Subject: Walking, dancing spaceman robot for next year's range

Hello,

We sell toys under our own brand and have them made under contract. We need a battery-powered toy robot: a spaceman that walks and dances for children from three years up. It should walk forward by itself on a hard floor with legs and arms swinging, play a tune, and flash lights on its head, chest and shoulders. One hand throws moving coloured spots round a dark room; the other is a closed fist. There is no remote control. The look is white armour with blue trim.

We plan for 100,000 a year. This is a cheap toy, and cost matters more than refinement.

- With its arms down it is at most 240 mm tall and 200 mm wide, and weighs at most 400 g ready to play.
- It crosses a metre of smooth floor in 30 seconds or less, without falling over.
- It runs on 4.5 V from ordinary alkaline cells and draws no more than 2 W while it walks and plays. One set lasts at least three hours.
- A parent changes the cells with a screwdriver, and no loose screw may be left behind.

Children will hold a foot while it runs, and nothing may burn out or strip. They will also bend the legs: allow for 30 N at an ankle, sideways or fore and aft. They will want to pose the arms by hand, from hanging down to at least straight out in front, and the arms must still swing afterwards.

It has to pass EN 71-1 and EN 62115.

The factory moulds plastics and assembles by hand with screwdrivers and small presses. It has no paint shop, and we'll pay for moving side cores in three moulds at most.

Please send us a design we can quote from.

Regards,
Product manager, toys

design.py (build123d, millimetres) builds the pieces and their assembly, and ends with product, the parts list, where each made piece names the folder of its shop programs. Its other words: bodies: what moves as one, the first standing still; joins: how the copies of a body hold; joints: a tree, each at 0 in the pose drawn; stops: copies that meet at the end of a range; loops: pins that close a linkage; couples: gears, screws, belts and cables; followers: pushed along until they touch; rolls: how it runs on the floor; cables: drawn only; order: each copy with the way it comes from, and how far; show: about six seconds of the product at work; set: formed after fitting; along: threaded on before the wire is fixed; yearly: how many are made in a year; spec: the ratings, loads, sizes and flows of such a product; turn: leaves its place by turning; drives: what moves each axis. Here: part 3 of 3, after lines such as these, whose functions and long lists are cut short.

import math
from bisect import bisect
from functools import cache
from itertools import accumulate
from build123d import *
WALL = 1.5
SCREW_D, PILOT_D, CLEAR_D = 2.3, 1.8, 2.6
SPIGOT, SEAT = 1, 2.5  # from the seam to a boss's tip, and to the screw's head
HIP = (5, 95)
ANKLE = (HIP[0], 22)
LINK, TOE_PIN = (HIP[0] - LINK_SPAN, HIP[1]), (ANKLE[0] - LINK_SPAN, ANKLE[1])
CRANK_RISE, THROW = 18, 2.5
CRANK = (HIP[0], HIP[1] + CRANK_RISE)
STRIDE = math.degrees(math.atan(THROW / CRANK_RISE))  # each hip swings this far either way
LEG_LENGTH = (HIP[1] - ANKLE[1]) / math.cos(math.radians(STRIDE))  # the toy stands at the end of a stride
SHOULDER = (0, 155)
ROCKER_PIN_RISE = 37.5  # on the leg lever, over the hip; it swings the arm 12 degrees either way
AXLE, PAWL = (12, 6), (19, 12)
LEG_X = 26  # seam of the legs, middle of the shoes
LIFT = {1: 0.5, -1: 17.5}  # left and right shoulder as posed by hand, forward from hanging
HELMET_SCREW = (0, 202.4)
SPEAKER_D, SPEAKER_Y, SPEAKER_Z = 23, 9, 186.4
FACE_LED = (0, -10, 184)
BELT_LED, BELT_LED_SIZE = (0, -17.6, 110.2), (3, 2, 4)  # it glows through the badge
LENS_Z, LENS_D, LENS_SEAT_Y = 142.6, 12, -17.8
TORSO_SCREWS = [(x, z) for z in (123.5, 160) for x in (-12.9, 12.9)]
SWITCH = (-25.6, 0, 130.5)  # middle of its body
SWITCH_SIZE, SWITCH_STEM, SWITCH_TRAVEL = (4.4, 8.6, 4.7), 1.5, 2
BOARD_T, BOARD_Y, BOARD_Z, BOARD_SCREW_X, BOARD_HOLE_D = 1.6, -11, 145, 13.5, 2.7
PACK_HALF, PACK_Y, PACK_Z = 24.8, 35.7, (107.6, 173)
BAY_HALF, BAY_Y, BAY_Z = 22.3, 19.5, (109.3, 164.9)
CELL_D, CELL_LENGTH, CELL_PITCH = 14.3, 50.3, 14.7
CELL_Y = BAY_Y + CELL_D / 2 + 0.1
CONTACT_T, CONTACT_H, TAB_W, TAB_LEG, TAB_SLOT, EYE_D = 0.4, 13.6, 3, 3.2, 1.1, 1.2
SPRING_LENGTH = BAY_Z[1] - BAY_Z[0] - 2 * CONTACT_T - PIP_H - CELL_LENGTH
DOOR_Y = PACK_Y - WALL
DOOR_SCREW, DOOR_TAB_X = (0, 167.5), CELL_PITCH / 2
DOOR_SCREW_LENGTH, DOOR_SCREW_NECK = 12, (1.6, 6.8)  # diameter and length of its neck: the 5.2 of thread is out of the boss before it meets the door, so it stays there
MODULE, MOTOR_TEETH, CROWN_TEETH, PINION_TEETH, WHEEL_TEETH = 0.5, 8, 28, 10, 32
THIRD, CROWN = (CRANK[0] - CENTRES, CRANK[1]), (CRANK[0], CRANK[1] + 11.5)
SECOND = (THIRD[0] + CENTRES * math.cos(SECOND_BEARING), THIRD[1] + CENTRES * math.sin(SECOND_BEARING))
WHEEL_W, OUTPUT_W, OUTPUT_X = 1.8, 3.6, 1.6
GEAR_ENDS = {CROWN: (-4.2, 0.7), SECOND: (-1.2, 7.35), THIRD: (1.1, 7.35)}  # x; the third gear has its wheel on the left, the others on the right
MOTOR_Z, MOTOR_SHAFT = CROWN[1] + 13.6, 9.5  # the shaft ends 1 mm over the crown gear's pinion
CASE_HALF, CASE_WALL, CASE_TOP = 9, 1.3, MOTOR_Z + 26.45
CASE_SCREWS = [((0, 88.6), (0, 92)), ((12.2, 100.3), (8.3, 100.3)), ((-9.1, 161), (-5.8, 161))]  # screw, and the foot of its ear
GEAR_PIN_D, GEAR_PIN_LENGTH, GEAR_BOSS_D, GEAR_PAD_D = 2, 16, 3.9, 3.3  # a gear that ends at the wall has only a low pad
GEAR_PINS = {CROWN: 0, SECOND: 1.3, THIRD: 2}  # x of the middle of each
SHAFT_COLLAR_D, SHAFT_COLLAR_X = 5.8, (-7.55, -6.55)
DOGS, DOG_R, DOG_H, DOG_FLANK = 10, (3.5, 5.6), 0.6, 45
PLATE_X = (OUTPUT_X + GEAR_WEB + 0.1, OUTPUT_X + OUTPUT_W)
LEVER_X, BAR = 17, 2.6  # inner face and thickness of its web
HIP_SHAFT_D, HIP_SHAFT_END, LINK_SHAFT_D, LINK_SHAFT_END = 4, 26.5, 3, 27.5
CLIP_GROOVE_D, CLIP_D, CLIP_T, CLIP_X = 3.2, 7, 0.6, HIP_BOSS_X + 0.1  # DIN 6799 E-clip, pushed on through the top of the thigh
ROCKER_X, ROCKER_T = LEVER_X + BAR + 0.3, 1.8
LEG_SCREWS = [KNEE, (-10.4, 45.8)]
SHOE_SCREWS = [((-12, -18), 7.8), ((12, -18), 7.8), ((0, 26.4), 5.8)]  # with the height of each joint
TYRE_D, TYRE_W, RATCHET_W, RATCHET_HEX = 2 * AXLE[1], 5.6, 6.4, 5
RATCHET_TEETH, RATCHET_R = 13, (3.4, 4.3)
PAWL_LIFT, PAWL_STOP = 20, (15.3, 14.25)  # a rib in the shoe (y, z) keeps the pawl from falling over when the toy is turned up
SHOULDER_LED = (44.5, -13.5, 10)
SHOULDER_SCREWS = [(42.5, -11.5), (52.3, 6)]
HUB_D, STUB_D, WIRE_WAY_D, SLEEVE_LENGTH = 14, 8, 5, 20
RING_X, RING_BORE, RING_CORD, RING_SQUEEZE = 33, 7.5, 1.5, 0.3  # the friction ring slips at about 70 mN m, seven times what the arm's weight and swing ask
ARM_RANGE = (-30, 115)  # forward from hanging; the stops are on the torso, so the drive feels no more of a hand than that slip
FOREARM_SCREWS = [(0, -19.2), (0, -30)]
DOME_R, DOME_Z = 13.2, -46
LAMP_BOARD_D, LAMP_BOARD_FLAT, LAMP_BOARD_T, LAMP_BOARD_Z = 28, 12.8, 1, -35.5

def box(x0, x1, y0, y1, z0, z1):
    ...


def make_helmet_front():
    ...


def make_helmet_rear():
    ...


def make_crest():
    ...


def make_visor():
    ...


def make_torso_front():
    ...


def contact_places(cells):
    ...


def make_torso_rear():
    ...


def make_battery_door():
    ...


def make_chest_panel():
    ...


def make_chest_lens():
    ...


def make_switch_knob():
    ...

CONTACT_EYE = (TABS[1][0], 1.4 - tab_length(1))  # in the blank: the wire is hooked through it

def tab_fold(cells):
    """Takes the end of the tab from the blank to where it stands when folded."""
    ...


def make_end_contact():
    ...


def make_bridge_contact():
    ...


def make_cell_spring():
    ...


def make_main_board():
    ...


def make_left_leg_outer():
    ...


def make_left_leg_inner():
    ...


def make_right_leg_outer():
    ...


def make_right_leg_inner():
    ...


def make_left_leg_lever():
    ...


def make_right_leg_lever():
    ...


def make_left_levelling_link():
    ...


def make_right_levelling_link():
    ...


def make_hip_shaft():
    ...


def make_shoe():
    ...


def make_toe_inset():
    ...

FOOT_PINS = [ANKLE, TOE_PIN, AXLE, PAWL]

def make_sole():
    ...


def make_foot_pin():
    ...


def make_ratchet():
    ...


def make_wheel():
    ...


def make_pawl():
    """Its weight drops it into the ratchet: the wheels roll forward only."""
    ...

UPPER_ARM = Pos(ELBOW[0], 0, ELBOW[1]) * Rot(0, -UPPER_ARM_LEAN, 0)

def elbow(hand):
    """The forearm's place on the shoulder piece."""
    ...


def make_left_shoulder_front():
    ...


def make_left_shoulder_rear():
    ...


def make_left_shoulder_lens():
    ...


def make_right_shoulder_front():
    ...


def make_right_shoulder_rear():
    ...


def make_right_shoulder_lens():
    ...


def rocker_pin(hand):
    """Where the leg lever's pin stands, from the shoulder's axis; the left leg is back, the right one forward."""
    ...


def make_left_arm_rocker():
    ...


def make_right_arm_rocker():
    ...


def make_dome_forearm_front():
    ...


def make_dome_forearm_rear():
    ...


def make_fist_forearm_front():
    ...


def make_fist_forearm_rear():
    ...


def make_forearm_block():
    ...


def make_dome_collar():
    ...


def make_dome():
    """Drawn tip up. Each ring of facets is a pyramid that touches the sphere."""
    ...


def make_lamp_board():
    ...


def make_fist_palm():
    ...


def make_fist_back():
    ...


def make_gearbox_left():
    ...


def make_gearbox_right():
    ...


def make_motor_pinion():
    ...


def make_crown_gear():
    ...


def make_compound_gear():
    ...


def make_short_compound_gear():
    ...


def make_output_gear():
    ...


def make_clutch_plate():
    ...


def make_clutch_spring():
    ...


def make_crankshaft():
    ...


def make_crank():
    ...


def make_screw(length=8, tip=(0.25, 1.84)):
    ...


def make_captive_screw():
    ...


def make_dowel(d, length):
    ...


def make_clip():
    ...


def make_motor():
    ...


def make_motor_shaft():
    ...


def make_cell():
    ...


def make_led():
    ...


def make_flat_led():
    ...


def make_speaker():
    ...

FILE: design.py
def make_switch():
    w, length, h = SWITCH_SIZE
    with BuildPart() as switch:
        Box(w, length, h)
        add(box(-w / 2, 1, -1.75, 1.75, -0.8, 0.8), mode=Mode.SUBTRACT)
        add([box(-0.3, 0.3, y - 0.25, y + 0.25, -h / 2, -h / 2 - 2.5) for y in (-2, 0, 2)])
    return switch.part


def make_switch_slider():
    with BuildPart() as slider:
        with BuildSketch(Plane.YZ.offset(0.95)):
            Rectangle(SWITCH_STEM, SWITCH_STEM)
        extrude(amount=-SWITCH_SIZE[0] / 2 - 5.95)
    return slider.part


def make_wire_sleeve():
    with BuildPart() as sleeve:
        with BuildSketch():
            Circle(WIRE_WAY_D / 2 + 0.1)  # a push fit in the narrow end of the rocker's bore
            Circle(WIRE_WAY_D / 2 - 0.5, mode=Mode.SUBTRACT)
        extrude(amount=SLEEVE_LENGTH)
    return sleeve.part


def make_friction_ring():
    with BuildPart() as ring:
        Torus((RING_BORE + RING_CORD) / 2, RING_CORD / 2)
    return ring.part


# ======== Where each copy stands. hand is 1 on the left, -1 on the right ========

HERE = Location()
HANDS = {1: "left", -1: "right"}
FACING_FRONT, FACING_BACK, FACING_DOWN = Rot(90, 0, 0), Rot(-90, 0, 0), Rot(180, 0, 0)


def along_x(at, x=0, angle=0, hand=1):
    """For a piece that is drawn on z. Its +x points straight down at angle 0."""
    return Pos(x, *at) * Rot(angle, 0, 0) * Rot(0, hand * 90, 0)


def leg(hand):
    return Pos(0, *HIP) * Rot(hand * STRIDE, 0, 0) * Pos(0, -HIP[0], -HIP[1])


def foot(hand):
    return Pos(hand * LEG_X, hand * LEG_LENGTH * math.sin(math.radians(STRIDE)), 0)


def rocker_angle(hand):
    y, z = rocker_pin(hand)
    return math.degrees(math.atan2(y, -z))


def arm(hand):
    return Pos(0, *SHOULDER) * Rot(-LIFT[hand], 0, 0)


def forearm(hand):
    return arm(hand) * elbow(hand)


def meshed(angle, wheel, pinion):
    """The angle of a pinion that drives a wheel which stands at the given angle; both are given by their axes."""
    toward = math.degrees(math.atan2(pinion[0] - wheel[0], wheel[1] - pinion[1]))
    return toward + 180 + 180 / PINION_TEETH + (toward - angle) * WHEEL_TEETH / PINION_TEETH


CRANK_ANGLE = -90
THIRD_ANGLE = meshed(CRANK_ANGLE, CRANK, THIRD)
SECOND_ANGLE = meshed(THIRD_ANGLE, THIRD, SECOND)
CROWN_ANGLE = meshed(SECOND_ANGLE, SECOND, CROWN)
PINION_ANGLE = 180 + 180 / MOTOR_TEETH + (CROWN_ANGLE - 180) * CROWN_TEETH / MOTOR_TEETH
MOTOR = Pos(0, CROWN[0], MOTOR_Z) * FACING_DOWN
BOARD = Pos(0, BOARD_Y + BOARD_T, BOARD_Z) * FACING_FRONT
LAMP_BOARD = forearm(1) * Pos(0, 0, LAMP_BOARD_Z + LAMP_BOARD_T) * FACING_DOWN
SPEAKER = Pos(0, SPEAKER_Y, SPEAKER_Z) * FACING_BACK * Rot(0, 0, 180)
BAY_LOW, BAY_HIGH = BAY_Z[0] + CONTACT_T, BAY_Z[1] - CONTACT_T
LEDS = [Pos(*FACE_LED) * Pos(0, 1, 0) * FACING_FRONT, *(arm(hand) * Pos(hand * SHOULDER_LED[0], SHOULDER_LED[1] + 1, SHOULDER_LED[2]) * FACING_FRONT for hand in HANDS)]

# Where the leads meet the main board: the middle of the row of pins, the step from pin to pin, and their number
# What the chest carries is soldered. Each other group has a keyed JST plug (ZH 1.5 or PH 2), no two alike, whose socket stands on the back of the board
# The battery's and the motor's stand lengthwise, clear of the leg levers. An arm's contacts are pushed into its plug once they are threaded through the hub
PAD_PITCH = 3.7
PADS = {"switch": ((-13.1, -5.3), (PAD_PITCH, 0), 2), "belt": ((0, -8.3), (PAD_PITCH, 0), 2),
        "right arm": ((-13.3, 8), (1.5, 0), 2), "left arm": ((13.3, 8), (1.5, 0), 3), "head": ((13.3, -5.9), (1.5, 0), 4), "battery": ((-13.5, -14.5), (0, -2), 2), "motor": ((13.5, -13.5), (0, 2), 3)}
LAMP_PADS = (7.5, 0)


def spot(place, *xyz):
    return list((place * Pos(*xyz)).position)


def way(place, *xyz):
    return list(Vector(spot(place, *xyz)) - place.position)


def pin_place(pad, pin):
    (u, v), (du, dv), count = PADS[pad]
    return u + du * (pin - (count + 1) / 2), v + dv * (pin - (count + 1) / 2)


def wire(k, *route):
    """One wire of a pair (k is -1 for plus, 1 for its return), along a route of (body, point)."""
    points = [Vector(p) for _, p in route]
    heading = [((b - p).normalized() if b != p else Vector()) + ((p - a).normalized() if a != p else Vector()) for a, p, b in zip(points[:1] + points, points, points[1:] + points[-1:])]
    return {"d": 0.8, "finish": "red plastic" if k < 0 else "black plastic", "through": [[body, list(p), list(h.normalized())] for (body, _), p, h in zip(route, points, heading)]}


def lead(k, pad, pin, *route, leaves=(0, -6)):
    """A wire that starts at its pin on the main board."""
    return wire(k, *(("torso", spot(BOARD, *pin_place(pad, pin), w)) for w in leaves), *route)


def inside(*points):
    return [("torso", p) for p in points]


def through_hub(hand, dy, dz):
    """Through the hollow rocker into the shoulder."""
    z = SHOULDER[1] + dz
    return [*inside((hand * 16.8, dy, z), (hand * 28, dy, z)), (f"{HANDS[hand]} arm", (hand * 40, dy, z))]


def past_motor(y, hand=1):
    """Up between the gearbox and the torso's screw boss; y is the wire's lane."""
    x = hand * (CASE_HALF + 0.8)
    return inside((x, y, 148), (x, y, 163.5))


def wiring():
    for k, pin in ((-1, 1), (1, 2)):
        yield lead(k, "head", pin, *past_motor(-6.5 + 0.5 * k), *inside((7, -5.5 + 0.5 * k, 166), (0.6 * k + 1, -1.4, 167), (0.6 * k, -1.2, 174), (1.25 * k, -2.5, 182), spot(LEDS[0], 1.25 * k, 0, -4)))
        yield lead(k, "head", pin + 2, *past_motor(-4.5 + 0.5 * k), *inside((7.5, -3 + 0.5 * k, 166.2), (3.2 + 0.5 * k, 0, 167.6), (2.5 + 0.6 * k, 0.5, 173), (2 * k, 2.5, 177), spot(SPEAKER, -2 * k, -8.5, -3.2)))
        yield lead(k, "motor", 2 - k, *inside((12 + 0.5 * k, 1.5, 139)), *past_motor(-2.3 + 0.5 * k), *inside((9.3, 2 + 0.5 * k, 166), (7, 7.4 - 0.5 * k, 167.6), (3.5 * k + 1.5, 6.6 - 0.5 * k, 168), spot(MOTOR, 3.5 * k, 0, -28.2)), leaves=(0, -8))
        yield lead(k, "switch", pin, *inside((-16 + k, -6, 137.5), (-20.5, -8.5 + 0.5 * k, 131), (-24, -6.5, 124.5 + 0.6 * k), (SWITCH[0], -2 + k, 123.5 - 0.6 * k), (SWITCH[0], -1 + k, SWITCH[2] - SWITCH_SIZE[2] / 2 - 2.5)), leaves=(0, -2))
        yield lead(k, "belt", pin, *inside((k, -15.3, 133), (k, -16.25, 126), (k, -16.25, 116.5), (k, BELT_LED[1], BELT_LED[2] + 3.8)), leaves=(BOARD_T, BOARD_T + 2))
        for hand, led in zip(HANDS, LEDS[1:]):
            side = f"{HANDS[hand]} arm"
            yield lead(k, side, pin, *through_hub(hand, 0.6 * k, 0.6), (side, spot(arm(hand), hand * SHOULDER_LED[0] + 1.25 * k, -2, 4)), (side, spot(led, 1.25 * k, 0, -7)), (side, spot(led, 1.25 * k, 0, -4)))
        upper = arm(1) * UPPER_ARM
        down = [spot(arm(1), 49, 0.6 * k, -3), spot(upper, 0, 0.6 * k, 12), spot(upper, 0, 0.6 * k, -12), spot(forearm(1), 7.5, 7 + 0.6 * k, -19), spot(forearm(1), 7.5, 1.8 * k, -29), spot(LAMP_BOARD, LAMP_PADS[0], -k * PAD_PITCH / 2, 0)]
        if k < 0:  # a contact of the plug takes one wire, so the lamp board's plus is soldered to the shoulder LED's anode
            yield wire(k, *(("left arm", p) for p in (spot(LEDS[1], 1.25 * k, 0, -4), spot(arm(1), 45.5, -5, 4), *down)))
        else:
            yield lead(k, "left arm", 3, *through_hub(1, 0.6 * k, -0.6), *(("left arm", p) for p in down))
    minus, plus = (spot(place * tab_fold(1), *CONTACT_EYE, CONTACT_T / 2) for place in contact_places(1))
    slack = lambda dx: inside((-13.5 + dx, 4, 131), (-13 + dx, 5, 141), (-13 + dx, 12, 144))  # so that the plug goes in while the back lies beside the chest
    yield lead(-1, "battery", 1, *slack(-0.5), *past_motor(-2.3, -1), *inside((-9.5, 6, 166), (-5, 12, 167.3), (9, 12.5, 167.3), (16, 13, 165.5), plus), leaves=(0, -8))
    yield lead(1, "battery", 2, *slack(0.5), *inside((-11, 16.5, 131), (-8, 16.7, 127.5), (-8, 16.7, 119), (-13, 16.5, 115.5), minus), leaves=(0, -8))


def copies(name, first, last=None):
    return [f"{name}-{k}" for k in range(first, (last or first) + 1)]


def put(names, source=None, travel=30):
    return {"put": names, "from": source, "travel": travel} if source else {"put": names}


def hinge(name, on, moves, at, x=0, **more):
    return {"name": name, "type": "hinge", "on": on, "moves": moves, "at": [x, *at], "axis": [1, 0, 0], **more}


if __name__ == "__main__":
    screw, led, cell, spring, foot_pin = make_screw(), make_led(), make_cell(), make_cell_spring(), make_foot_pin()
    clip, crank, shoe, sole, toe_inset = make_clip(), make_crank(), make_shoe(), make_sole(), make_toe_inset()
    ratchet, wheel, pawl, ring, sleeve = make_ratchet(), make_wheel(), make_pawl(), make_friction_ring(), make_wire_sleeve()
    end_contact, bridge_contact = make_end_contact(), make_bridge_contact()
    gear_pin = make_dowel(GEAR_PIN_D, GEAR_PIN_LENGTH)
    slid = Pos(*SWITCH) * Pos(0, SWITCH_TRAVEL / 2, 0)
    assembly = Compound(children=[
        HERE * make_torso_front(),  # Torso front-1
        HERE * make_torso_rear(),  # Torso rear-1
        HERE * make_chest_panel(),  # Chest panel-1
        Pos(0, LENS_SEAT_Y, LENS_Z) * FACING_FRONT * make_chest_lens(),  # Chest lens-1
        *[Pos(x, SEAT, z) * FACING_BACK * screw for x, z in TORSO_SCREWS],  # Torso screw
        HERE * make_helmet_front(),  # Helmet front-1
        HERE * make_helmet_rear(),  # Helmet rear-1
        HERE * make_crest(),  # Crest-1
        HERE * make_visor(),  # Visor-1
        Pos(HELMET_SCREW[0], SEAT, HELMET_SCREW[1]) * FACING_BACK * screw,  # Helmet screw-1
        SPEAKER * make_speaker(),  # Speaker-1
        LEDS[0] * led,  # Face LED-1
        LEDS[1] * led,  # Left shoulder LED-1
        LEDS[2] * led,  # Right shoulder LED-1
        Pos(*BELT_LED) * make_flat_led(),  # Belt LED-1
        BOARD * make_main_board(),  # Main board-1
        *[BOARD * Pos(x, 0, 0) * FACING_DOWN * screw for x in (-BOARD_SCREW_X, BOARD_SCREW_X)],  # Board screw
        Pos(*SWITCH) * make_switch(),  # Slide switch-1
        slid * make_switch_slider(),  # Switch slider-1
        slid * Pos(-SWITCH_SIZE[0] / 2 - 0.2, 0, 0) * Rot(0, -90, 0) * make_switch_knob(),  # Switch knob-1
        HERE * make_battery_door(),  # Battery door-1
        Pos(DOOR_SCREW[0], PACK_Y, DOOR_SCREW[1]) * FACING_BACK * make_captive_screw(),  # Door screw-1
        *[place * end_contact for place in contact_places(1)],  # End contact
        *[place * bridge_contact for place in contact_places(2)],  # Bridge contact
        *[Pos(x * CELL_PITCH, CELL_Y, BAY_LOW if x else BAY_HIGH - SPRING_LENGTH) * spring for x in (-1, 0, 1)],  # Cell spring
        *[Pos(x * CELL_PITCH, CELL_Y, 0) * (Pos(0, 0, BAY_LOW + SPRING_LENGTH) if x else Pos(0, 0, BAY_HIGH - SPRING_LENGTH) * FACING_DOWN) * cell for x in (-1, 0, 1)],  # AA cell
        HERE * make_gearbox_left(),  # Gearbox left-1
        HERE * make_gearbox_right(),  # Gearbox right-1
        *[along_x(at, WALL) * screw for at, _ in CASE_SCREWS],  # Gearbox screw
        MOTOR * make_motor(),  # Motor-1
        MOTOR * make_motor_shaft(),  # Motor shaft-1
        Pos(0, CROWN[0], MOTOR_Z - 8) * Rot(0, 0, PINION_ANGLE) * make_motor_pinion(),  # Motor pinion-1
        along_x(CROWN, GEAR_ENDS[CROWN][0], CROWN_ANGLE) * make_crown_gear(),  # Crown gear-1
        along_x(SECOND, GEAR_ENDS[SECOND][0], SECOND_ANGLE) * make_compound_gear(),  # Compound gear-1
        along_x(THIRD, GEAR_ENDS[THIRD][1], THIRD_ANGLE, -1) * make_short_compound_gear(),  # Short compound gear-1
        along_x(CRANK, OUTPUT_X, CRANK_ANGLE) * make_output_gear(),  # Output gear-1
        along_x(CRANK, PLATE_X[1], CRANK_ANGLE + 180 / DOGS, -1) * make_clutch_plate(),  # Clutch plate-1
        along_x(CRANK, SHAFT_COLLAR_X[1]) * make_clutch_spring(),  # Clutch spring-1

        *[along_x(at, x - GEAR_PIN_LENGTH / 2) * gear_pin for at, x in GEAR_PINS.items()],  # Gear pin
        along_x(CRANK, 0, CRANK_ANGLE) * make_crankshaft(),  # Crankshaft-1
        *[along_x(CRANK, 0, CRANK_ANGLE, hand) * crank for hand in HANDS],  # Crank
        along_x(HIP) * make_hip_shaft(),  # Hip shaft-1
        *[along_x(HIP, hand * CLIP_X, 90 - 90 * hand, hand) * clip for hand in HANDS],  # Hip clip
        along_x(LINK, -LINK_SHAFT_END) * make_dowel(LINK_SHAFT_D, 2 * LINK_SHAFT_END),  # Link shaft-1
        leg(1) * make_left_leg_lever(),  # Left leg lever-1
        leg(1) * make_left_leg_outer(),  # Left leg outer-1
        leg(1) * make_left_leg_inner(),  # Left leg inner-1
        leg(-1) * make_right_leg_lever(),  # Right leg lever-1
        leg(-1) * make_right_leg_outer(),  # Right leg outer-1
        leg(-1) * make_right_leg_inner(),  # Right leg inner-1
        *[leg(hand) * along_x(at, hand * (LEG_X - SEAT), 0, -hand) * screw for hand in HANDS for at in LEG_SCREWS],  # Leg screw
        Pos(0, *LINK) * Rot(STRIDE, 0, 0) * make_left_levelling_link(),  # Left levelling link-1
        Pos(0, *LINK) * Rot(-STRIDE, 0, 0) * make_right_levelling_link(),  # Right levelling link-1
        *[foot(hand) * sole for hand in HANDS],  # Sole
        *[foot(hand) * shoe for hand in HANDS],  # Shoe
        *[foot(hand) * toe_inset for hand in HANDS],  # Toe inset
        *[foot(hand) * Pos(*at, z - SEAT) * FACING_DOWN * screw for hand in HANDS for at, z in SHOE_SCREWS],  # Sole screw
        *[foot(hand) * along_x(at) * foot_pin for hand in HANDS for at in FOOT_PINS],  # Foot pin
        *[foot(hand) * along_x(AXLE) * ratchet for hand in HANDS],  # Ratchet
        *[foot(hand) * along_x(AXLE, side * (RATCHET_W + TYRE_W) / 2) * wheel for hand in HANDS for side in (-1, 1)],  # Wheel
        *[foot(hand) * Pos(0, *PAWL) * pawl for hand in HANDS],  # Pawl
        Pos(0, *SHOULDER) * Rot(rocker_angle(1), 0, 0) * make_left_arm_rocker(),  # Left arm rocker-1
        Pos(0, *SHOULDER) * Rot(rocker_angle(-1), 0, 0) * make_right_arm_rocker(),  # Right arm rocker-1
        *[along_x(SHOULDER, hand * RING_X) * ring for hand in HANDS],  # Friction ring
        *[along_x(SHOULDER, hand * LEVER_X, 0, hand) * sleeve for hand in HANDS],  # Wire sleeve
        arm(1) * make_left_shoulder_front(),  # Left shoulder front-1
        arm(1) * make_left_shoulder_rear(),  # Left shoulder rear-1
        arm(1) * make_left_shoulder_lens(),  # Left shoulder lens-1
        arm(-1) * make_right_shoulder_front(),  # Right shoulder front-1
        arm(-1) * make_right_shoulder_rear(),  # Right shoulder rear-1
        arm(-1) * make_right_shoulder_lens(),  # Right shoulder lens-1
        *[arm(hand) * Pos(hand * x, SEAT, z) * FACING_BACK * screw for hand in HANDS for x, z in SHOULDER_SCREWS],  # Shoulder screw
        forearm(1) * make_dome_forearm_front(),  # Dome forearm front-1
        forearm(1) * make_dome_forearm_rear(),  # Dome forearm rear-1
        forearm(1) * make_forearm_block(),  # Forearm block-1
        forearm(1) * make_dome_collar(),  # Dome collar-1
        forearm(1) * Pos(0, 0, DOME_Z) * FACING_DOWN * make_dome(),  # Dome-1
        LAMP_BOARD * make_lamp_board(),  # Lamp board-1
        forearm(-1) * make_fist_forearm_front(),  # Fist forearm front-1
        forearm(-1) * make_fist_forearm_rear(),  # Fist forearm rear-1
        forearm(-1) * make_fist_palm(),  # Fist palm-1
        forearm(-1) * make_fist_back(),  # Fist back-1
        *[forearm(hand) * Pos(x, SEAT, z) * FACING_BACK * screw for hand in HANDS for x, z in FOREARM_SCREWS],  # Forearm screw
    ])

X, Y, Z, MINUS_X, MINUS_Y, MINUS_Z = [1, 0, 0], [0, 1, 0], [0, 0, 1], [-1, 0, 0], [0, -1, 0], [0, 0, -1]
WHITE, BLUE, SMOKED, NATURAL = "#f7f5f4 plastic", "#1457d2 plastic", "#17151a plastic", "#ece8dc plastic"
MADE = [
    ("ABS", WHITE, "Torso front, Torso rear, Battery door, Helmet front, Helmet rear, Left shoulder front, Left shoulder rear, Right shoulder front, Right shoulder rear"),
    ("ABS", WHITE, "Dome forearm front, Dome forearm rear, Fist forearm front, Fist forearm rear, Left leg outer, Left leg inner, Right leg outer, Right leg inner, Shoe, Sole"),
    ("ABS", BLUE, "Chest panel, Crest, Toe inset, Forearm block, Dome collar"),
    ("ABS", "#222226 plastic", "Fist palm, Fist back"),
    ("ABS", "#d8261c plastic", "Switch knob"),
    ("ABS", NATURAL, "Gearbox left, Gearbox right, Left leg lever, Right leg lever, Left levelling link, Right levelling link"),
    ("PC", SMOKED, "Visor, Chest lens, Left shoulder lens, Right shoulder lens"),
    ("PC", "clear", "Dome"),
    ("acetal (POM)", NATURAL, "Motor pinion, Crown gear, Compound gear, Short compound gear, Output gear, Clutch plate, Crank, Left arm rocker, Right arm rocker, Ratchet, Pawl"),
    ("TPE", "dark grey plastic", "Wheel"),
    ("steel C45", "zinc steel", "Crankshaft, Hip shaft"),
    ("cold-heading steel C10C", "zinc steel", "Foot pin"),
    ("steel DC01", "nickel", "End contact, Bridge contact"),
    ("spring steel", "nickel", "Cell spring"),
    ("spring steel", "steel", "Clutch spring"),
    ("FR4", "green plastic", "Main board"),
    ("FR4", "white plastic", "Lamp board"),
]
FOLDED = ("End contact", "Bridge contact")
MOTOR_NAME = "130 brushed DC motor 4.5 V 9000 rpm 1.3 W with 100 nF suppression capacitor"
SWITCH_NAME = "right-angle slide switch SK12D07 50 V 0.5 A"
BOUGHT = {
    **{f"{place} screw": {"bought": "TAPPING 2.3x8"} for place in ("Torso", "Helmet", "Board", "Gearbox", "Leg", "Sole", "Shoulder", "Forearm")},
    **{f"{place} LED": {"bought": "LED 3"} for place in ("Face", "Left shoulder", "Right shoulder")},
    "Door screw": {"bought": "captive pan-head tapping screw 2.3 x 12 with relieved shank", "material": "steel", "finish": "zinc steel", "grams": 0.4,
                   "threads": [{"male": True, "d": SCREW_D, "pitch": -1.035, "from": [0, 0, -DOOR_SCREW_NECK[1]], "to": [0, 0, -DOOR_SCREW_LENGTH]}]},
    "Gear pin": {"bought": "ISO2338 2x16"},
    "Link shaft": {"bought": "ISO2338 3x55"},  # a toy axle of drawn wire, longer than this standard's pins
    "Hip clip": {"bought": "DIN6799 3.2"},
    "Friction ring": {"bought": "ORING 7.5x1.5"}, "AA cell": {"bought": "CELL AA", "grams": 23},
    "Belt LED": {"bought": "rectangular LED 2 x 3 x 4 blue 20 mA", "material": "acrylic", "finish": "clear", "grams": 0.04},
    "Wire sleeve": {"bought": "PVC insulating sleeve 4 x 20", "material": "PVC", "finish": "black plastic", "grams": 0.15},
    "Motor": {"bought": MOTOR_NAME, "material": "steel", "finish": "zinc steel", "grams": 16},
    "Motor shaft": {"bought": MOTOR_NAME, "material": "steel", "finish": "steel", "grams": 0.8},
    "Speaker": {"bought": "speaker 23 mm 8 ohm 0.25 W", "material": "steel", "finish": "black plastic", "grams": 4},
    "Slide switch": {"bought": SWITCH_NAME, "material": "steel", "finish": "nickel", "grams": 0.4},
    "Switch slider": {"bought": SWITCH_NAME, "material": "PA6", "finish": "black plastic", "grams": 0.1},
}
STAGE = WHEEL_TEETH / PINION_TEETH
ADVANCE = round(4 * LEG_LENGTH * math.sin(math.radians(STRIDE)) - 2 * math.pi * TYRE_D / RATCHET_TEETH)  # a turn of the crank: two strides, each less a ratchet tooth
SHOE_WAY = {1: [(0, 2), (-3.5, 7), (-4.8, 11), (-3.5, 19), (-2.1, 27), (1, 12), (-5, 40)], -1: [(0, 2), (-0.8, 28), (2.3, 15), (5.5, 19), (8.5, 54)]}  # the upper is threaded down over lever and link: moves in y and z


def side_of(hand):
    """Bodies, joints, loops and the steps of assembly of one side's leg, foot and arm."""
    s, n = HANDS[hand], 1 if hand > 0 else 2
    S, outward, inward = s.capitalize(), [hand, 0, 0], [-hand, 0, 0]
    lever, outer, inner, rocker, front, rear, lens, led = (f"{S} {name}-1" for name in ("leg lever", "leg outer", "leg inner", "arm rocker", "shoulder front", "shoulder rear", "shoulder lens", "shoulder LED"))
    link = f"{S} levelling link-1"
    sole, shoe, inset, ratchet, pawl, ring, sleeve = (f"{name}-{n}" for name in ("Sole", "Shoe", "Toe inset", "Ratchet", "Pawl", "Friction ring", "Wire sleeve"))
    wheels, leg_screws, shoulder_screws, forearm_screws = (copies(name, 2 * n - 1, 2 * n) for name in ("Wheel", "Leg screw", "Shoulder screw", "Forearm screw"))
    pins, sole_screws = copies("Foot pin", 4 * n - 3, 4 * n), copies("Sole screw", 3 * n - 2, 3 * n)
    upper, under = (f"{'Dome' if hand > 0 else 'Fist'} forearm {half}-1" for half in ("front", "rear"))
    held = ["Lamp board-1", "Dome-1", "Dome collar-1", "Forearm block-1"] if hand > 0 else ["Fist palm-1", "Fist back-1"]
    on_foot = lambda at: spot(foot(hand), 0, *at)[1:]
    x, up_leg, back, forearm_back, tip = hand * LEG_X, way(leg(hand), *Z), way(arm(hand), *Y), way(forearm(hand), *Y), way(forearm(hand), *MINUS_Z)
    swing, sweep = sorted((0, -2 * hand * STRIDE)), sorted((0, rocker_angle(-hand) - rocker_angle(hand)))
    pose = [LIFT[hand] - lift for lift in ARM_RANGE[::-1]]
    wide = lambda span: [span[0] - 0.5, span[1] + 0.5]
    return {
        "bodies": {f"{s} leg": [lever, outer, inner, *leg_screws], f"{s} link": [link], f"{s} foot": [sole, shoe, inset, *pins, *sole_screws], f"{s} wheels": [ratchet, *wheels], f"{s} pawl": [pawl],
                   f"{s} rocker": [rocker, sleeve], f"{s} arm": [front, rear, lens, led, ring, upper, under, *held, *shoulder_screws, *forearm_screws]},
        "joins": [*([pin, sole, "press"] for pin in pins), *([w, ratchet, "press"] for w in wheels), [inset, shoe, "glue"], [lens, front, "glue"], [led, lens, "glue"], [sleeve, rocker, "press"],
                  [upper, front, "glue"]],  # the elbow is fixed: its two pieces part along different planes, so it is cemented
        "joints": [
            hinge(f"{s} hip", "torso", f"{s} leg", HIP, x, range=wide(swing)),
            hinge(f"{s} link pivot", "torso", f"{s} link", LINK, x, range=wide(swing)),
            hinge(f"{s} ankle", f"{s} leg", f"{s} foot", on_foot(ANKLE), x, range=wide([-a for a in swing[::-1]])),
            hinge(f"{s} axle", f"{s} foot", f"{s} wheels", on_foot(AXLE), x),
            hinge(f"{s} pawl", f"{s} foot", f"{s} pawl", on_foot(PAWL), x, range=[-PAWL_LIFT, 1]),
            hinge(f"{s} shoulder", "torso", f"{s} rocker", SHOULDER, hand * ROCKER_X, range=wide(sweep)),
            hinge(f"{s} arm pose", f"{s} rocker", f"{s} arm", SHOULDER, hand * RING_X, range=pose, holds_by=[ring, rocker])],
        "stops": [*({"joint": f"{s} arm pose", "at": end, "between": [half, "Torso rear-1"]} for end, half in zip(pose, (front, rear))), {"joint": f"{s} pawl", "at": -PAWL_LIFT, "between": [pawl, shoe]}],
        "loops": [
            {"between": [f"{s} leg", "crank"], "type": "slot", "at": [hand * (LEVER_X + BAR / 2), CRANK[0] - hand * THROW, CRANK[1]], "axis": X, "along": up_leg},
            {"between": [f"{s} link", f"{s} foot"], "at": [x, *on_foot(TOE_PIN)], "axis": X},
            {"between": [f"{s} rocker", f"{s} leg"], "type": "slot", "at": spot(leg(hand), hand * (ROCKER_X + 1), HIP[0], HIP[1] + ROCKER_PIN_RISE), "axis": X, "along": list(Vector(0, *rocker_pin(hand)).normalized())}],
        "followers": [{"joint": f"{s} pawl", "between": [pawl, ratchet], "toward": 1}],
        "order": [
            {"group": f"{s} wheel set", "steps": [put([ratchet]), put(wheels[:1], MINUS_X), put(wheels[1:], X)]},
            {"group": f"{s} upper", "steps": [put([shoe]), put([inset], MINUS_Z)]},
            {"group": f"{s} leg", "steps": [put([sole]), put([f"@{s} wheel set"], Z), put([pins[2]], X), put([pawl], Z), put([pins[3]], X), put([lever], Z), put([pins[0]], X), {"put": [link], "path": [[12 * c for c in up_leg], [0, -50, 0]]}, put([pins[1]], X),
                                            {"put": [f"@{s} upper"], "path": [[0, *move] for move in SHOE_WAY[hand]]}, put(sole_screws, MINUS_Z), put([outer], outward, 50), put([inner], inward, 50), put(leg_screws, inward)]},
            {"group": f"{s} arm", "steps": [put([front]), put([lens], [-c for c in back]), put([led], back), put([ring], back), put([rear], back, 40), put(shoulder_screws, back), put([rocker], inward), put([sleeve], inward), put([upper], [-c for c in forearm_back], 40),
                                            put([held[0] if hand > 0 else "@fist"], forearm_back, 40), put([under], forearm_back, 40), put(forearm_screws, forearm_back),
                                            *[put([name], source) for name, source in zip(held[1:], (tip, tip, [-c for c in forearm_back])) if hand > 0]]}],
        # The leg finds the hip shaft, then the link shaft, then the crank pin. The arm is hooked on the lever's pin and swung down into the chest
        "hang leg": [put([f"@{s} leg"], outward, 40), put([f"Hip clip-{n}"], Z, 50)],
        "hang arm": {"put": [f"@{s} arm"], "turn": {"at": spot(leg(hand), 0, HIP[0], HIP[1] + ROCKER_PIN_RISE), "axis": X, "angle": -50}, "path": [[3 * hand, 0, 0], [0, 110, 0]]},
    }


LEFT, RIGHT = side_of(1), side_of(-1)

product = {
    "name": "Walking dancing spaceman toy robot",
    "yearly": 100000,
    "pieces": {**{name: {"folder": name.lower().replace(" ", "_"), "material": material, "finish": finish, **({"set": True} if name in FOLDED else {})} for material, finish, names in MADE for name in names.split(", ")}, **BOUGHT},
    "bodies": {"torso": ["Torso front-1"], "crank": ["Crankshaft-1", "Output gear-1", "Clutch plate-1", "Clutch spring-1", *copies("Crank", 1, 2)], "third gear": ["Short compound gear-1"], "second gear": ["Compound gear-1"], "crown gear": ["Crown gear-1"],
               "rotor": ["Motor shaft-1", "Motor pinion-1"], "switch": ["Switch slider-1", "Switch knob-1"], **LEFT["bodies"], **RIGHT["bodies"]},
    "joins": [["Crest-1", "Helmet front-1", "glue"], ["Visor-1", "Helmet front-1", "glue"], ["Face LED-1", "Visor-1", "glue"], ["Speaker-1", "Helmet rear-1", "glue"],
              ["Chest panel-1", "Torso front-1", "glue"], ["Chest lens-1", "Torso front-1", "glue"], ["Belt LED-1", "Torso front-1", "glue"], ["Switch knob-1", "Switch slider-1", "press"],
              ["Motor pinion-1", "Motor shaft-1", "press"], *([name, "Crankshaft-1", "press"] for name in ("Clutch plate-1", "Crank-1", "Crank-2")),
              *([shaft, half, "press"] for shaft in ("Hip shaft-1", "Link shaft-1") for half in ("Gearbox left-1", "Gearbox right-1")), *([clip, "Hip shaft-1", "snap"] for clip in copies("Hip clip", 1, 2)),
              *([contact, "Torso rear-1", "stake"] for name in FOLDED for contact in copies(name, 1, 2)),
              ["Cell spring-1", "End contact-1", "solder"], ["Cell spring-2", "Bridge contact-2", "solder"], ["Cell spring-3", "Bridge contact-1", "solder"],
              ["Dome collar-1", "Dome forearm front-1", "glue"], ["Dome-1", "Dome collar-1", "glue"], ["Forearm block-1", "Dome forearm front-1", "glue"], ["Fist palm-1", "Fist back-1", "glue"], *LEFT["joins"], *RIGHT["joins"]],
    "joints": [hinge("crank", "torso", "crank", CRANK), hinge("third gear", "torso", "third gear", THIRD), hinge("second gear", "torso", "second gear", SECOND), hinge("crown gear", "torso", "crown gear", CROWN),
               {"name": "rotor", "type": "hinge", "on": "torso", "moves": "rotor", "at": [0, CROWN[0], MOTOR_Z], "axis": Z},
               {"name": "switch", "type": "slide", "on": "torso", "moves": "switch", "at": list(SWITCH), "axis": MINUS_Y, "range": [0, SWITCH_TRAVEL]}, *LEFT["joints"], *RIGHT["joints"]],
    "stops": [*({"joint": "switch", "at": end, "between": ["Switch slider-1", "Slide switch-1"]} for end in (0, SWITCH_TRAVEL)), *LEFT["stops"], *RIGHT["stops"]],
    "loops": LEFT["loops"] + RIGHT["loops"],
    "couples": [{"follows": "third gear", "drive": "crank", "ratio": -STAGE, "between": ["Short compound gear-1", "Output gear-1"]},
                {"follows": "second gear", "drive": "third gear", "ratio": -STAGE, "between": ["Compound gear-1", "Short compound gear-1"]},
                {"follows": "crown gear", "drive": "second gear", "ratio": -STAGE, "between": ["Crown gear-1", "Compound gear-1"]},
                {"follows": "rotor", "drive": "crown gear", "ratio": CROWN_TEETH / MOTOR_TEETH, "between": ["Motor pinion-1", "Crown gear-1"]}],
    "followers": LEFT["followers"] + RIGHT["followers"],
    # 0.7 mN m at 9,000 rpm and 2.2 mN m stalled, through 115:1 at 62%; the clutch slips before that peak is reached. Gears, dogs, journals and slots are greased
    "drives": [{"joint": "crank", "by": ["Motor-1", "Motor shaft-1"], "rated": 0.05, "peak": 0.15, "speed": 470}],
    "rolls": {"along": MINUS_Y, "wheels": [["left axle", *copies("Wheel", 1, 2)], ["right axle", *copies("Wheel", 3, 4)]]},
    # Supply: 4.5 V from three AA cells, by the plug "battery" (2 A), through a 2 A diode against reversed cells and a 0.75 A resettable fuse; 0.4 A walking. Wires are 28 AWG.
    # Motor, by the plug "motor" (2 A): 0.27 A walking, up to 0.6 A while the clutch slips, 1 A at the start. MOSFET Q3 (5.7 A) switches it, with a flyback diode; its own 0.35 A resettable fuse trips at 0.75 A, below the stall current.
    # Switched rail: the slide switch (the only stop) carries 0.35 A at most, for the chip, the speaker, the lamps and Q3's gate, so it stops the motor too.
    # Speaker: chip U1 through Q1 and 10 ohms, by "head". Face, shoulder and belt LEDs (pulses of up to 20 mA) and the chest LED on the board: flashed by U1 through Q2, by "head", the arms' plugs and the pads "belt".
    # Lamp board (35 mA), by "left arm": on the switched rail, looped on from the shoulder LED's anode; its own chip runs the red, green and blue LEDs in turn and in pairs.
    "cables": list(wiring()),
    "order": [
        {"group": "motor", "steps": [put(["Motor-1", "Motor shaft-1"]), put(["Motor pinion-1"], MINUS_Z)]},
        {"group": "output", "steps": [put(["Crankshaft-1"]), put(["Clutch spring-1"], X), put(["Output gear-1"], X), put(["Clutch plate-1"], X)]},
        {"group": "fist", "steps": [put(["Fist back-1"]), put(["Fist palm-1"], way(forearm(-1), *X))]},
        *LEFT["order"], *RIGHT["order"],
        {"group": "knob", "steps": [put(["Slide switch-1", "Switch slider-1"]), put(["Switch knob-1"], MINUS_X)]},
        {"group": "chest", "steps": [put(["Torso front-1"]), put(["Chest panel-1"], MINUS_Y), put(["Chest lens-1"], Y), put(["Belt LED-1"], Y), put(["Main board-1"], Y), put(copies("Board screw", 1, 2), Y), put(["@knob"], Y)]},
        {"group": "nape", "steps": [put(["Helmet rear-1"]), put(["Speaker-1"], MINUS_Y)]},
        {"group": "head", "steps": [put(["Helmet front-1"]), put(["Crest-1"], [0, -1, 1]), put(["Visor-1"], Y), put(["Face LED-1"], Y), put(["@nape"], Y), put(["Helmet screw-1"], Y)]},
        *({"group": f"contact {k}", "steps": [put([plate]), put([f"Cell spring-{k}"], source)]} for k, plate, source in ((1, "End contact-1", Z), (2, "Bridge contact-2", MINUS_Z), (3, "Bridge contact-1", Z))),
        # The contacts' tabs are folded and the battery's lead is soldered to them while the back is open
        {"group": "back", "steps": [put(["Torso rear-1"]), *(put([name], Y) for name in ("@contact 1", "@contact 2", "@contact 3", "End contact-2"))]},
        {"group": "drive", "steps": [put(["Gearbox right-1"]), put(copies("Gear pin", 1, 3), X), put(["Crown gear-1"], X), put(["@motor"], X), put(["Compound gear-1"], X), put(["@output"], X, 40), put(["Short compound gear-1"], X),
                                     put(["Gearbox left-1"], X), put(copies("Gearbox screw", 1, 3), X), put(["Crank-1"], X), put(["Crank-2"], MINUS_X), put(["Hip shaft-1", "Link shaft-1"], X, 60), *LEFT["hang leg"], *RIGHT["hang leg"]]},
        # The chest lies on its face; each group is laid into it and plugged in
        put(["@chest"]), put(["@drive"], Y, 70), LEFT["hang arm"], RIGHT["hang arm"], put(["@head"], Y, 50), put(["@back"], Y, 50), put(copies("Torso screw", 1, 4), Y, 45), put(copies("AA cell", 1, 3), Y),
        {"put": ["Battery door-1"], "turn": {"at": [0, DOOR_Y, BAY_Z[0]], "axis": X, "angle": -8}, "from": [0, 0.2, 1], "travel": 70}, put(["Door screw-1"], Y)],
    "show": [{"move": {"switch": SWITCH_TRAVEL}, "seconds": 0.4}, {"light": True, "seconds": 0.4}, {"move": {"crank": 1080, "roll": 3 * ADVANCE}, "seconds": 2.4, "steady": True},
             {"move": {"left arm pose": -75, "right arm pose": -45}, "seconds": 1}, {"move": {"crank": 2160, "roll": 6 * ADVANCE}, "seconds": 2.4, "steady": True}],
    "spec": {"grams": 355, "size": [180, None, 210], "volts": 4.5, "watts": 2, "use": "toy",
             "loads": [{"joint": "crank", "newton_metres": 0.15}]},  # the motor's stall torque, should the clutch seize
}
